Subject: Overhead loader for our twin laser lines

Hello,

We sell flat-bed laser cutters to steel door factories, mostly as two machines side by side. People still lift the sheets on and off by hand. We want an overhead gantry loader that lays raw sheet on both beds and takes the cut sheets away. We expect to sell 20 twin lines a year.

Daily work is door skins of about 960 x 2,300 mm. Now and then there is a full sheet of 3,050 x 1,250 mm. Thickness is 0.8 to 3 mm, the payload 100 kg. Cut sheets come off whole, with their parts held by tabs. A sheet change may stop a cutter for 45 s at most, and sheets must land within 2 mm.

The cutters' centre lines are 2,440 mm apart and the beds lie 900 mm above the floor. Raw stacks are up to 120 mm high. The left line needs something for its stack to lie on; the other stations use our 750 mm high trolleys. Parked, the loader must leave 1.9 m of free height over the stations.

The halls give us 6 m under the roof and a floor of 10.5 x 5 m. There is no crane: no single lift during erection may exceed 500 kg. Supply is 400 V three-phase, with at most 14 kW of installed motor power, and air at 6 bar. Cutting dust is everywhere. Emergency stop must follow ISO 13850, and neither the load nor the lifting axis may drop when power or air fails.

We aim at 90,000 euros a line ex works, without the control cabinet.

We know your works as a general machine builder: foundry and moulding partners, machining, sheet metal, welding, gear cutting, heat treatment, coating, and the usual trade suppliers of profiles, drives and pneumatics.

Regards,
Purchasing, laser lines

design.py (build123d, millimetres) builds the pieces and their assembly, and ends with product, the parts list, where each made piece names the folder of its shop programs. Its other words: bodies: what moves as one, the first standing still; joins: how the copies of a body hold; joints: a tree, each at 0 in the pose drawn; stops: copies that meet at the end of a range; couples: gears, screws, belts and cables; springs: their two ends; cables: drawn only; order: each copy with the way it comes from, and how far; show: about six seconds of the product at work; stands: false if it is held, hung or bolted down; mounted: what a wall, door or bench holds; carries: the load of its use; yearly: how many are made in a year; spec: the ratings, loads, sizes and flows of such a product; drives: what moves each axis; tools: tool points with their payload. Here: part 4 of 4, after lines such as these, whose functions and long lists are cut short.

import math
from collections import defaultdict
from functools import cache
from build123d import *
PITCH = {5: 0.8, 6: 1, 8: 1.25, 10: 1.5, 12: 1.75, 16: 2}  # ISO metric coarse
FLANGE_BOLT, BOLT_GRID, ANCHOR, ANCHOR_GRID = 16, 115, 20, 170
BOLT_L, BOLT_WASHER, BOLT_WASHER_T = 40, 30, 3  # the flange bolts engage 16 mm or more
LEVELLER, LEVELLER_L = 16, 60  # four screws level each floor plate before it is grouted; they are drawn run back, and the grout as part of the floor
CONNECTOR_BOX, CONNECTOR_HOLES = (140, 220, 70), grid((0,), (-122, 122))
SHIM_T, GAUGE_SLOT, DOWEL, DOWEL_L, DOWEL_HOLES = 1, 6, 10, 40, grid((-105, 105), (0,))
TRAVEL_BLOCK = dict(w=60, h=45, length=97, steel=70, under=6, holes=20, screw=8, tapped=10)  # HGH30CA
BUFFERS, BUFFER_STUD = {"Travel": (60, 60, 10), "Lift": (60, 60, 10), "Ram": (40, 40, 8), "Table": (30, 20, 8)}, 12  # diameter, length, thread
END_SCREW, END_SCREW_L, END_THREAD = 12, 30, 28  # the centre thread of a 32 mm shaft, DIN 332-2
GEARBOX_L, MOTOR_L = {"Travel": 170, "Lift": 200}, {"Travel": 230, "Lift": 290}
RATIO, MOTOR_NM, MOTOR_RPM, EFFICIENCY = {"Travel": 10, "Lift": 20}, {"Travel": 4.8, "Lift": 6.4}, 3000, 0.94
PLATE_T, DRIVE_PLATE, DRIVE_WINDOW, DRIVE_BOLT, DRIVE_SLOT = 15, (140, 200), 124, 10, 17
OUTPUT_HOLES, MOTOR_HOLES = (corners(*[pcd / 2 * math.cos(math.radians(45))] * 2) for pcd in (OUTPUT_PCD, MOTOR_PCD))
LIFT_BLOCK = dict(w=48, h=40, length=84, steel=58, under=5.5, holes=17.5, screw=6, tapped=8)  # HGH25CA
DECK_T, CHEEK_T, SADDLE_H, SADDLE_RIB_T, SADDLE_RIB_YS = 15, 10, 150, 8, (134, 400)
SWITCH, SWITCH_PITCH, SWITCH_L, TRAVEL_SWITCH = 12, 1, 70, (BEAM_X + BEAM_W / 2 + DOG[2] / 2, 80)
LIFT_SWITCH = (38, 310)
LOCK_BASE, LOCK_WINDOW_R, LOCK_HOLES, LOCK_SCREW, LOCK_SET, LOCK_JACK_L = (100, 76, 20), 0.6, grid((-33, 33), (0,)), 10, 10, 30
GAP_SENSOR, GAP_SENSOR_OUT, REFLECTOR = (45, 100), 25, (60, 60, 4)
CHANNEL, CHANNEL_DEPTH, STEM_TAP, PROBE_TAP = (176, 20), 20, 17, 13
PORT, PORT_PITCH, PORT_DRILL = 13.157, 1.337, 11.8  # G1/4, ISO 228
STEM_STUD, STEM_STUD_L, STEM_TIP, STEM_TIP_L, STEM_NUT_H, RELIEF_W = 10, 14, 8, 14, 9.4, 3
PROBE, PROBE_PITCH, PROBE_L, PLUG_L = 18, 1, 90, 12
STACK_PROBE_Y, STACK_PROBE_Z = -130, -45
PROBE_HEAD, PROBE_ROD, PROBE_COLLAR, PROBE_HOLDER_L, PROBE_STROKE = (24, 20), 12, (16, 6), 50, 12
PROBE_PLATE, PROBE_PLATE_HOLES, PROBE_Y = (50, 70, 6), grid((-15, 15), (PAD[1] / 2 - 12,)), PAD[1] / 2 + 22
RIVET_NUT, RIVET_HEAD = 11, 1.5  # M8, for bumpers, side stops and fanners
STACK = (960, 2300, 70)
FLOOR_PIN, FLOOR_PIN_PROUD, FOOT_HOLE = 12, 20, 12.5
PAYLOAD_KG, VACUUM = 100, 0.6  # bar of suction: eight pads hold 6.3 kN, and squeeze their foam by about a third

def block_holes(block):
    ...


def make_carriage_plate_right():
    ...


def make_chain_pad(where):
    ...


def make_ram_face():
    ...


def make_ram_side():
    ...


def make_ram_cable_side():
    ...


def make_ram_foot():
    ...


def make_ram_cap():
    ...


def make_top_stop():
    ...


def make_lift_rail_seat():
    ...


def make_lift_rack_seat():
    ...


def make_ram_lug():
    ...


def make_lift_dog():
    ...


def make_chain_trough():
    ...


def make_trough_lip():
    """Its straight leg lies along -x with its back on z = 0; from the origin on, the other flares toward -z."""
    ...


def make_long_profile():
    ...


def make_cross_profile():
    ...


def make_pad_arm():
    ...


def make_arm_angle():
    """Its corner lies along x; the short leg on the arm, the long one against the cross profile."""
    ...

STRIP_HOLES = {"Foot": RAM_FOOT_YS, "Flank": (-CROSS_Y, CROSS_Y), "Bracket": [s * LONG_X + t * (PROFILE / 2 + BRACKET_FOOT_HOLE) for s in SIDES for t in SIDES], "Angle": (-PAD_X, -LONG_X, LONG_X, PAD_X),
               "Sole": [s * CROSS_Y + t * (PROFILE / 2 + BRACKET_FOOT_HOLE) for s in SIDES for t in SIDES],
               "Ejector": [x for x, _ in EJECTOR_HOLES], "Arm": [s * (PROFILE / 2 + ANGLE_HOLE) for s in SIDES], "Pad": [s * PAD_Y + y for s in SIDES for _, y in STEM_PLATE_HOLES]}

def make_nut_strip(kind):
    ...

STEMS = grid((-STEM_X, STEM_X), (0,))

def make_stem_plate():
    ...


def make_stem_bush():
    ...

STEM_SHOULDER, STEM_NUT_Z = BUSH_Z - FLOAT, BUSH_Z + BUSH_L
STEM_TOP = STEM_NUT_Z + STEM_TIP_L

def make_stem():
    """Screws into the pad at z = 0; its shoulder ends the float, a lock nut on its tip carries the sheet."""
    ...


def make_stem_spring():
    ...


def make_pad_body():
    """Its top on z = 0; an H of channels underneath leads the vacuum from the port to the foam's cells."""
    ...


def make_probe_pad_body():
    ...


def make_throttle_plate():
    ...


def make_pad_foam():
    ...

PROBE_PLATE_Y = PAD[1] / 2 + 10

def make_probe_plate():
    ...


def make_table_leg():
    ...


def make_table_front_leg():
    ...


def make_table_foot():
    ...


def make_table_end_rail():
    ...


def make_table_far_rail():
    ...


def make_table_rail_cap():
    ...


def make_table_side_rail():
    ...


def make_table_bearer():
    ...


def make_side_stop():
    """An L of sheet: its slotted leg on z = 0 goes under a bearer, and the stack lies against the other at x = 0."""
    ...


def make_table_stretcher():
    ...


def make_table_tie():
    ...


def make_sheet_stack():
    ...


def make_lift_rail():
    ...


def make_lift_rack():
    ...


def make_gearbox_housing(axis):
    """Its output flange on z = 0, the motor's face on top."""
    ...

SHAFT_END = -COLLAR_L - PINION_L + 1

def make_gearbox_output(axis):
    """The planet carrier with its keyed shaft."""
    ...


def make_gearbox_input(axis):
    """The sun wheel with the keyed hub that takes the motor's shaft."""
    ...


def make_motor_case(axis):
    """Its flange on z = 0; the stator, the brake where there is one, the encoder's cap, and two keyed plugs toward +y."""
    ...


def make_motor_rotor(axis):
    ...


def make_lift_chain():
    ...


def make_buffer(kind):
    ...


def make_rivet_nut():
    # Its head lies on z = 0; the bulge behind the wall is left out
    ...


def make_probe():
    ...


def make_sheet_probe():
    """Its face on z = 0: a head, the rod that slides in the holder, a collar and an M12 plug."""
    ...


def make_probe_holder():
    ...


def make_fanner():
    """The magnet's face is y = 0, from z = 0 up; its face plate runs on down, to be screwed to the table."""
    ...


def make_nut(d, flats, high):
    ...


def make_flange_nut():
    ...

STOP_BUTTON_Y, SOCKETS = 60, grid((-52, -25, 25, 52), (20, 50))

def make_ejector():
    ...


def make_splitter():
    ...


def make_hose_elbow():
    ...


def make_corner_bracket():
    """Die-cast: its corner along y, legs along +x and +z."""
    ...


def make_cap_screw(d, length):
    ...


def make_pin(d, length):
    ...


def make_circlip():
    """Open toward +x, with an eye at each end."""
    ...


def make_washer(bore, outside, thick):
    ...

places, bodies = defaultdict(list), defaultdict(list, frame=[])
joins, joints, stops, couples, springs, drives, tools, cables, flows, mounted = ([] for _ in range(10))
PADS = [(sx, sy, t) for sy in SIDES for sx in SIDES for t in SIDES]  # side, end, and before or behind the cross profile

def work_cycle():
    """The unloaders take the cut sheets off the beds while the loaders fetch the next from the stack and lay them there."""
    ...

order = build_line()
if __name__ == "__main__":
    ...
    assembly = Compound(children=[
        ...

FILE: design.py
        *[at * make_motor_case("Travel") for at in places["Travel motor"]],  # Travel motor
        *[at * make_motor_rotor("Travel") for at in places["Travel motor rotor"]],  # Travel motor rotor
        *[at * make_washer(10.5, 20, 2) for at in places["Washer M10"]],  # Washer M10
        *[at * make_ram_foot() for at in places["Ram foot"]],  # Ram foot
        *[at * make_ram_face() for at in places["Ram face"]],  # Ram face
        *[at * make_ram_cable_side() for at in places["Ram cable side"]],  # Ram cable side
        *[at * make_ram_side() for at in places["Ram side"]],  # Ram side
        *[at * make_ram_cap() for at in places["Ram cap"]],  # Ram cap
        *[at * make_lift_rack_seat() for at in places["Lift rack seat"]],  # Lift rack seat
        *[at * make_ram_lug() for at in places["Ram lug"]],  # Ram lug
        *[at * make_lift_dog() for at in places["Lift dog"]],  # Lift dog
        *[at * make_lift_rail_seat() for at in places["Lift rail seat"]],  # Lift rail seat
        *[at * make_chain_trough() for at in places["Chain trough"]],  # Chain trough
        *[at * make_trough_lip() for at in places["Trough lip"]],  # Trough lip
        *[at * make_chain_pad("Ram") for at in places["Ram chain pad"]],  # Ram chain pad
        *[at * make_lift_rail() for at in places["Lift rail"]],  # Lift rail
        *[at * make_lift_rack() for at in places["Lift rack"]],  # Lift rack
        *[at * make_lift_chain() for at in places["Lift chain"]],  # Lift chain
        *[at * make_splitter() for at in places["Air manifold"]],  # Air manifold
        *[at * make_splitter() for at in places["Signal splitter"]],  # Signal splitter
        *[at * make_probe() for at in places["Stack probe"]],  # Stack probe
        *[at * make_nut(18, 24, 4) for at in places["Probe nut"]],  # Probe nut
        *[at * make_top_stop() for at in places["Top stop"]],  # Top stop
        *[at * make_gearbox_housing("Lift") for at in places["Lift gearbox"]],  # Lift gearbox
        *[at * make_gearbox_output("Lift") for at in places["Lift gearbox output"]],  # Lift gearbox output
        *[at * make_gearbox_input("Lift") for at in places["Lift gearbox input"]],  # Lift gearbox input
        *[at * make_motor_case("Lift") for at in places["Lift motor"]],  # Lift motor
        *[at * make_motor_rotor("Lift") for at in places["Lift motor rotor"]],  # Lift motor rotor
        *[at * make_long_profile() for at in places["Long profile"]],  # Long profile
        *[at * make_nut_strip("Foot") for at in places["Foot nut strip"]],  # Foot nut strip
        *[at * make_nut_strip("Sole") for at in places["Sole nut strip"]],  # Sole nut strip
        *[at * make_nut_strip("Flank") for at in places["Flank nut strip"]],  # Flank nut strip
        *[at * make_corner_bracket() for at in places["Corner bracket"]],  # Corner bracket
        *[at * make_cross_profile() for at in places["Cross profile"]],  # Cross profile
        *[at * make_nut_strip("Bracket") for at in places["Bracket nut strip"]],  # Bracket nut strip
        *[at * make_nut_strip("Angle") for at in places["Angle nut strip"]],  # Angle nut strip
        *[at * make_nut_strip("Ejector") for at in places["Ejector nut strip"]],  # Ejector nut strip
        *[at * make_ejector() for at in places["Ejector"]],  # Ejector
        *[at * make_pad_arm() for at in places["Pad arm"]],  # Pad arm
        *[at * make_nut_strip("Pad") for at in places["Pad nut strip"]],  # Pad nut strip
        *[at * make_nut_strip("Arm") for at in places["Arm nut strip"]],  # Arm nut strip
        *[at * make_arm_angle() for at in places["Arm angle"]],  # Arm angle
        *[at * make_stem_plate() for at in places["Stem plate"]],  # Stem plate
        *[at * make_stem_bush() for at in places["Stem bush"]],  # Stem bush
        *[at * make_circlip() for at in places["Bush circlip"]],  # Bush circlip
        *[at * make_pad_body() for at in places["Pad body"]],  # Pad body
        *[at * make_throttle_plate() for at in places["Throttle plate"]],  # Throttle plate
        *[at * make_pad_foam() for at in places["Pad foam"]],  # Pad foam
        *[at * make_hose_elbow() for at in places["Hose elbow"]],  # Hose elbow
        *[at * make_stem() for at in places["Stem"]],  # Stem
        *[at * make_stem_spring() for at in places["Stem spring"]],  # Stem spring
        *[at * make_flange_nut() for at in places["Stem nut"]],  # Stem nut
        *[at * make_probe_pad_body() for at in places["Probe pad body"]],  # Probe pad body
        *[at * make_probe_plate() for at in places["Probe plate"]],  # Probe plate
        *[at * make_sheet_probe() for at in places["Double sheet probe"]],  # Double sheet probe
        *[at * make_probe_holder() for at in places["Probe holder"]],  # Probe holder
        *[at * make_carriage_plate_right() for at in places["Carriage plate right"]],  # Carriage plate right
        *[at * make_table_side_rail() for at in places["Table side rail"]],  # Table side rail
        *[at * make_table_bearer() for at in places["Table bearer"]],  # Table bearer
        *[at * make_table_end_rail() for at in places["Table end rail"]],  # Table end rail
        *[at * make_table_far_rail() for at in places["Table far rail"]],  # Table far rail
        *[at * make_table_rail_cap() for at in places["Table rail cap"]],  # Table rail cap

        *[at * make_table_front_leg() for at in places["Table front leg"]],  # Table front leg
        *[at * make_table_leg() for at in places["Table leg"]],  # Table leg
        *[at * make_table_stretcher() for at in places["Table stretcher"]],  # Table stretcher
        *[at * make_table_tie() for at in places["Table tie"]],  # Table tie
        *[at * make_table_foot() for at in places["Table foot"]],  # Table foot
        *[at * make_rivet_nut() for at in places["Rivet nut"]],  # Rivet nut
        *[at * make_buffer("Table") for at in places["Table buffer"]],  # Table buffer
        *[at * make_side_stop() for at in places["Side stop"]],  # Side stop
        *[at * make_fanner() for at in places["Sheet fanner"]],  # Sheet fanner
        *[at * make_pin(FLOOR_PIN, FLOOR_PIN_PROUD) for at in places["Floor pin"]],  # Floor pin
        *[at * make_sheet_stack() for at in places["Sheet stack"]],  # Sheet stack
        *[at * make_cap_screw(5, 8) for at in places["Screw M5x8"]],  # Screw M5x8
        *[at * make_cap_screw(5, 10) for at in places["Screw M5x10"]],  # Screw M5x10
        *[at * make_cap_screw(5, 20) for at in places["Screw M5x20"]],  # Screw M5x20
        *[at * make_cap_screw(6, 8) for at in places["Screw M6x8"]],  # Screw M6x8
        *[at * make_cap_screw(6, 12) for at in places["Screw M6x12"]],  # Screw M6x12
        *[at * make_cap_screw(6, 16) for at in places["Screw M6x16"]],  # Screw M6x16
        *[at * make_cap_screw(6, 20) for at in places["Screw M6x20"]],  # Screw M6x20
        *[at * make_cap_screw(6, 25) for at in places["Screw M6x25"]],  # Screw M6x25
        *[at * make_cap_screw(8, 16) for at in places["Screw M8x16"]],  # Screw M8x16
        *[at * make_cap_screw(8, 20) for at in places["Screw M8x20"]],  # Screw M8x20
        *[at * make_cap_screw(8, 25) for at in places["Screw M8x25"]],  # Screw M8x25
        *[at * make_cap_screw(8, 30) for at in places["Screw M8x30"]],  # Screw M8x30
        *[at * make_cap_screw(8, 35) for at in places["Screw M8x35"]],  # Screw M8x35
        *[at * make_cap_screw(10, 30) for at in places["Screw M10x30"]],  # Screw M10x30
        *[at * make_cap_screw(10, 35) for at in places["Screw M10x35"]],  # Screw M10x35
        *[at * make_cap_screw(12, 25) for at in places["Screw M12x25"]],  # Screw M12x25
        *[at * make_cap_screw(12, 40) for at in places["Screw M12x40"]],  # Screw M12x40
    ])

STEEL, DECK_STEEL, ALUMINIUM, EXTRUDED = "mild steel S235", "structural steel S355", "aluminium 6061-T6", "aluminium 6063-T6"
SHEET_SENSOR = "double sheet sensor 24 V, one-sided, in a spring-loaded M18 holder with 12 mm of stroke"
WHITE, ORANGE, BLUE = "#e4e5dc paint", "#e2471c paint", "#1f83b4 paint"


def made(material, finish, *names, **words):
    return {name: {"folder": name.lower().replace(" ", "_"), "material": material, "finish": finish, **words} for name in names}


def bought(name, material, finish, grams, **words):
    return {"bought": name, "material": material, "finish": finish, "grams": grams, **words}


def thread(d, start, end, male=False, pitch=None):
    return {"male": male, "d": d, "pitch": pitch or PITCH[d], "from": list(start), "to": list(end)}


def tapped(d, points, start, end):
    return [thread(d, (x, y, start), (x, y, end)) for x, y in points]


def fine(d, point, end):
    """A sensor's fine thread through a plate."""
    return [thread(d, (*point, 0), (*point, end), pitch=SWITCH_PITCH)]


def drive_pieces(axis, motor, motor_grams, gearbox_grams):
    gearbox, top = f"planetary gearbox size 115, {RATIO[axis]}:1, sealed, with output bearings", GEARBOX_L[axis]
    return {
        f"{axis} gearbox": bought(gearbox, "steel", "dark grey paint", gearbox_grams, threads=tapped(8, OUTPUT_HOLES, 0, 16) + tapped(8, MOTOR_HOLES, top, top - 18)),
        f"{axis} gearbox output": bought(gearbox, "steel", "steel", 2200, threads=tapped(END_SCREW, [(0, 0)], SHAFT_END, SHAFT_END + END_THREAD)),
        f"{axis} gearbox input": bought(gearbox, "steel", "steel", 500),
        f"{axis} motor": bought(motor, "aluminium", "black paint", motor_grams),
        f"{axis} motor rotor": bought(motor, "steel", "steel", 2400),
    }


pieces = {
    **made(STEEL, WHITE, "Floor plate", "Foot plate", "Head flange", "Beam flange", "Beam pad", "Beam foot", "Column", "Cable column", "Rib", "Small rib", "Column pad", "End plate", "Crossbar", "Brace pad",
           "Top beam", "Top beam cap", "Rail beam", "Rail beam tail", "Rail beam cap", "Beam rib", "Travel rail seat", "Travel rack seat", "Tray pad", "Limit dog", "End stop", "End stop pad", "Inner stop", "Inner stop rib"),
    **made(STEEL, ORANGE, "Chain tray", "Middle tray", "Tower web", "Tower rib", "Cheek", "Saddle rib", "Striker", "Buffer ear", "Buffer shelf", "Shelf rib", "Stop block", "Chain post", "Post chain pad", "Jack lug", "Chain arm",
           "Ram face", "Ram side", "Ram cable side", "Ram cap", "Lift rail seat", "Lift rack seat", "Ram lug", "Lift dog", "Chain trough", "Trough lip", "Ram chain pad"),
    **made(STEEL, ORANGE, "Rear saddle rib", threads=[thread(PROBE, (*GAP_SENSOR, -SADDLE_RIB_T / 2), (*GAP_SENSOR, SADDLE_RIB_T / 2), pitch=PROBE_PITCH)]),
    **made(DECK_STEEL, ORANGE, "Carriage plate left", threads=fine(SWITCH, (-TRAVEL_SWITCH[0], TRAVEL_SWITCH[1]), DECK_T)),
    **made(DECK_STEEL, ORANGE, "Carriage plate right", threads=fine(SWITCH, TRAVEL_SWITCH, DECK_T)),
    **made(STEEL, ORANGE, "Tower plate", threads=fine(SWITCH, LIFT_SWITCH, -PLATE_T)),
    **made(STEEL, ORANGE, "Ram foot", threads=fine(PROBE, (0, STACK_PROBE_Y), PLATE_T)),
    **made(STEEL, BLUE, "Table leg", "Table foot", "Table front leg", "Table end rail", "Table far rail", "Table rail cap", "Table side rail", "Table bearer", "Table stretcher", "Table tie", "Side stop"),
    **made(STEEL, "blackened steel", "Drive plate", "Top stop", "Lock base"),
    **made("stainless steel 304", "stainless steel", "Beam shim"),
    **made(STEEL, "zinc steel", *(f"{kind} nut strip" for kind in STRIP_HOLES)),
    **made("steel C45", "blackened steel", "End washer", "Lock block"),
    **made("case-hardening steel 16MnCr5", "steel", "Pinion"),
    **made(EXTRUDED, "aluminium", "Long profile", "Cross profile", "Pad arm", "Arm angle"),
    **made(ALUMINIUM, "aluminium", "Stem plate"),
    **made("aluminium 5052-H32", "aluminium", "Throttle plate"),
    **made(ALUMINIUM, "aluminium", "Probe plate", threads=fine(PROBE, (0, PROBE_Y - PROBE_PLATE_Y), PROBE_PLATE[2])),
    **made(ALUMINIUM, "aluminium", "Pad body", "Probe pad body", threads=tapped(STEM_STUD, STEMS, 0, -STEM_TAP)),
    **made("stainless steel 303", "stainless steel", "Stem", threads=[thread(STEM_STUD, (0, 0, -RELIEF_W), (0, 0, -STEM_STUD_L), True), thread(STEM_TIP, (0, 0, STEM_NUT_Z + 2), (0, 0, STEM_TOP), True)]),
    **made("phosphor bronze", "bronze", "Stem bush"),
    **made("stainless steel 304", "stainless steel", "Stem spring"),
    **made("foam", "black foam", "Pad foam"),  # closed-cell EPDM
    **drive_pieces("Travel", "AC servo motor 400 V 1.5 kW 3000 rpm 4.8 Nm, 130 flange, absolute encoder, thermal protector", 5200, 5000),
    **drive_pieces("Lift", "AC servo motor 400 V 2 kW 3000 rpm 6.4 Nm, 130 flange, absolute encoder, thermal protector, 24 V 15 Nm holding brake", 8400, 6500),
    "Travel rail": bought("profile rail HGR30, in butted lengths", "bearing steel", "steel", 34300),  # rails and racks are drawn without their butt joints
    "Lift rail": bought("profile rail HGR25", "bearing steel", "steel", 6930),
    "Travel block": bought("linear ball bearing block HGH30CA", "bearing steel", "steel", 880, threads=tapped(8, block_holes(TRAVEL_BLOCK), TRAVEL_BLOCK["h"], TRAVEL_BLOCK["h"] - TRAVEL_BLOCK["tapped"])),
    "Lift block": bought("linear ball bearing block HGH25CA", "bearing steel", "steel", 510, threads=tapped(6, block_holes(LIFT_BLOCK), LIFT_BLOCK["h"], LIFT_BLOCK["h"] - LIFT_BLOCK["tapped"])),
    "Travel rack": bought("gear rack module 3, 29 x 29, hardened and ground, in butted lengths", "steel C45", "blackened steel", 31600),
    "Lift rack": bought("gear rack module 3, 29 x 29, hardened and ground", "steel C45", "blackened steel", 10500),
    "Key": bought("parallel key DIN 6885 A 10 x 8 x 40", "steel C45", "steel", 24),
    **{f"{kind} buffer": bought(f"cellular polyurethane buffer {d} x {length} with M{stud} stud", "rubber", "black rubber", grams, threads=[thread(stud, (0, 0, 0), (0, 0, -BUFFER_STUD), True)])
       for (kind, (d, length, stud)), grams in zip(BUFFERS.items(), (170, 170, 60, 25))},
    "Rivet nut": bought("blind rivet nut M8, flat head", "steel", "zinc steel", 6, threads=tapped(8, [(0, 0)], RIVET_HEAD, -15)),
    "Earth lug": bought("ring terminal M6 for 6 mm2", "copper", "tin", 3),
    "Cable clip": bought("screw-on cable clip 5 mm", "PA6", "black plastic", 1),
    "Twin clip": bought("screw-on twin cable clip 8 and 10 mm", "PA6", "black plastic", 3),
    "Limit switch": bought("inductive proximity switch M12, 24 V PNP NC, 4 mm", "brass", "nickel", 35, threads=[thread(SWITCH, (0, 0, 0), (0, 0, SWITCH_L), True, SWITCH_PITCH)]),
    "Lift limit switch": bought("inductive proximity switch M12, flush, 24 V PNP NC, range 2 mm", "brass", "nickel", 35, threads=[thread(SWITCH, (0, 0, 0), (0, 0, SWITCH_L), True, SWITCH_PITCH)]),
    "Switch nut": bought("sensor lock nut M12 x 1", "brass", "nickel", 5, threads=[thread(SWITCH, (0, 0, 0), (0, 0, 4), False, SWITCH_PITCH)]),
    "Stack probe": bought("laser distance sensor M18, 24 V, 1 m", "brass", "nickel", 80, threads=[thread(PROBE, (0, 0, 0), (0, 0, PROBE_L - PLUG_L), True, PROBE_PITCH)]),
    "Gap sensor": bought("laser distance sensor M18, 24 V, 8 m on a reflector, two switching outputs", "brass", "nickel", 80, threads=[thread(PROBE, (0, 0, 0), (0, 0, PROBE_L - PLUG_L), True, PROBE_PITCH)]),
    "Reflector": bought("self-adhesive reflector 60 x 60", "acrylic", "white plastic", 15),
    "Double sheet probe": bought(SHEET_SENSOR, "brass", "nickel", 140),
    "Probe holder": bought(SHEET_SENSOR, "brass", "nickel", 60, threads=[thread(PROBE, (0, 0, 0), (0, 0, PROBE_HOLDER_L), True, PROBE_PITCH)]),
    "Sheet fanner": bought("permanent magnet sheet fanner 100 x 40, for stacks to 120 mm", "steel", "black paint", 3000),
    "Probe nut": bought("sensor lock nut M18 x 1", "brass", "nickel", 8, threads=[thread(PROBE, (0, 0, 0), (0, 0, 4), False, PROBE_PITCH)]),
    "Wall grommet": bought("cable grommet 50 for a 6 mm wall", "rubber", "black rubber", 10),
    "Plate grommet": bought(f"cable grommet 50 for a {DECK_T} mm wall", "rubber", "black rubber", 14),
    "Connector box": bought("connector box with keyed M23 and M12 sockets, 400 V 20 A, and an air coupling", "aluminium", "light grey paint", 1500, threads=[thread(22, (0, STOP_BUTTON_Y, CONNECTOR_BOX[2]), (0, STOP_BUTTON_Y, CONNECTOR_BOX[2] - 3), pitch=1)]),
    "Stop button": bought("emergency stop button 22 mm, two NC contacts, 24 V 3 A", "PA6", "red plastic", 60, threads=[thread(22, (0, 0, 0), (0, 0, -10), True, 1)]),
    "Junction box": bought("sensor junction box 24 V 4 A, M12 sockets", "PA6", "dark grey plastic", 400),
    "Signal splitter": bought("sensor splitter 24 V 4 A, five M12 sockets", "PA6", "dark grey plastic", 90),
    "Air manifold": bought("air manifold, one inlet, two outlets, with pressure switch", "aluminium", "aluminium", 170),
    "Ejector": bought("multi-stage vacuum ejector 6 bar, 300 l/min free and 50 l/min at 0.6 bar of suction, normally open, with 24 V 2 W valves, filter, check valve, vacuum switch and four ports", "aluminium", "light grey plastic", 750),
    "Hose elbow": bought("push-in elbow G1/4 for 8 mm hose", "brass", "nickel", 25, threads=[thread(PORT, (0, 0, 0), (0, 0, -8), True, PORT_PITCH)]),
    "Corner bracket": bought("corner bracket 40 x 40 for slot 8 profiles", "aluminium", "aluminium", 55),
    "Sheet stack": bought("stack of steel sheets", "steel", "stainless steel", round(math.prod(STACK) * 7.85e-3), prop=True),
    "Anchor": bought("resin anchor M20 with nut and washer", "steel", "zinc steel", 240),
    "Travel chain": bought("energy chain 78 x 50, bend radius 200, for 3 m unsupported with 1 kg/m, with glide shoes", "PA6-GF30", "black plastic", 1300),  # the mass of the bend alone, here and below
    "Lift chain": bought("energy chain 46 x 26, bend radius 55", "PA6-GF30", "black plastic", 180),
    "Travel chain end": bought("end bracket with strain relief comb for an energy chain 78 x 50", "PA6-GF30", "black plastic", 60),
    "Lift chain end": bought("end bracket with strain relief comb for an energy chain 46 x 26", "PA6-GF30", "black plastic", 30),
    "Flange bolt": bought("cap screw ISO 4762 M16 x 40 with captive toothed contact washer", "steel", "blackened steel", 105, threads=[thread(FLANGE_BOLT, (0, 0, 0), (0, 0, BOLT_WASHER_T - BOLT_L), True)]),
    "Nut M5": {"bought": "ISO4032 M5"},
    "Nut M8": {"bought": "ISO4032 M8"},
    "Nut M16": {"bought": "ISO4032 M16", "finish": "zinc steel"},
    "Levelling screw": {"bought": f"ISO4026 M{LEVELLER}x{LEVELLER_L}", "finish": "zinc steel"},
    "Lock jack bolt": {"bought": f"ISO4017 M8x{LOCK_JACK_L}"},
    "Beam dowel": {"bought": f"ISO2338 {DOWEL}x{DOWEL_L}"},
    "Floor pin": bought("locating pin 12 mm, set in the floor", "steel", "zinc steel", 18),
    "Tray screw": bought("button head socket screw M6 x 12 with serrated flange", "steel", "zinc steel", 4, threads=[thread(6, (0, 0, 0), (0, 0, -12), True)]),
    "Bush circlip": bought("circlip DIN 471 22 x 1.2", "spring steel", "blackened steel", 1.5, flexible=True),
    "Stem nut": bought("flange lock nut DIN 6926 M8", "steel", "zinc steel", 7, threads=tapped(STEM_TIP, [(0, 0)], 0, STEM_NUT_H)),
    "Washer M10": {"bought": "ISO7089 M10"},
    "End screw": {"bought": f"ISO10642 M{END_SCREW}x{END_SCREW_L}"},
    **{name: {"bought": name.replace("Screw", "ISO4762")} for name in places if name.startswith("Screw")},
}

product = {
    "name": "Double-beam gantry loading robot",
    "yearly": 20,
    "pieces": {name: pieces[name] for name in places if places[name]},
    "bodies": bodies,
    "joins": joins,
    "joints": joints,
    "stops": stops,
    "couples": couples,
    "springs": springs,
    "drives": drives,
    "tools": tools,
    # Each loader is fed from the line's cabinet through its own connector box
    # 400 V three-phase, 16 A: isolator, breaker, filter and two safety contactors, then the two servo drives
    # 24 V, 5 A: the cabinet's power supply, for the brake (0.8 A), the four ejector valves (0.35 A), the sensors (0.4 A) and the safety relay
    # 5 V, 0.3 A: each drive's encoder supply.  Air: 6 bar from the plant, "air" hose 10 mm to the manifold, 8 mm on to each ejector and pad
    # Travel motor, 4.5 A, 13.5 A peak: drive 5 A, 15 A peak; "travel power", 4 x 1.5 mm2 screened, M23 plugs 20 A
    # Lift motor, 6 A, 18 A peak: drive 7 A, 21 A peak; "lift power", 4 x 1.5 mm2 screened, M23 plugs 20 A
    # Braking resistors, 80 ohm with thermal switches, on each drive's chopper in the cabinet: 400 W for the lift, 100 W for the travel
    # Lift brake: the lift drive's 2 A brake output; a 2 x 1 mm2 pair in "lift power"
    # Encoders and the motors' thermal protectors: each drive's feedback input; "travel encoder" and "lift encoder", 4 x 2 x 0.14 mm2 screened
    # Travel and lift limit switches: PLC inputs; 5 mm leads to the junction box, then "signal", 16 x 0.25 mm2
    # Gap sensors: a channel of the safety relay each, which stops both carriages of the gantry; 5 mm lead to the junction box, then "signal"
    # Stack probe, double sheet probe, vacuum and pressure switches: PLC inputs; ejector valves: PLC outputs 0.5 A; 5 mm leads to the splitter, 8 mm up the lift chain to the junction box, then "signal"
    # Stop buttons: all four in series on both channels of the safety relay, 5 mm lead; the drives brake, then lose their torque, the contactors drop and the brake sets, while check valves keep the vacuum
    # Earth: the green-yellow core of each power cable to its motor; from each connector box's earth terminal, 6 mm2 to a screw on its column, and "earth", 6 mm2, through the travel chain to one on the deck
    # The toothed washers of the flange bolts carry it on from column to beams, and serrated screws from there to every tray.  There is no fan
    # The light curtain round the work belongs to the line, with the cabinet, and feeds the same safety relay
    "cables": cables,
    "order": order,
    "show": work_cycle(),
    "carries": [{"on": [copy for k in range(1, len(PADS) + 1) for copy in bodies[f"left loader pad {k}"] if "body" in copy], "newtons": 10 * PAYLOAD_KG}],
    "spec": {"grams": 5170000, "volts": 400, "watts": 14000, "flows": flows[:2]},
    "stands": False,
    "mounted": mounted,
}
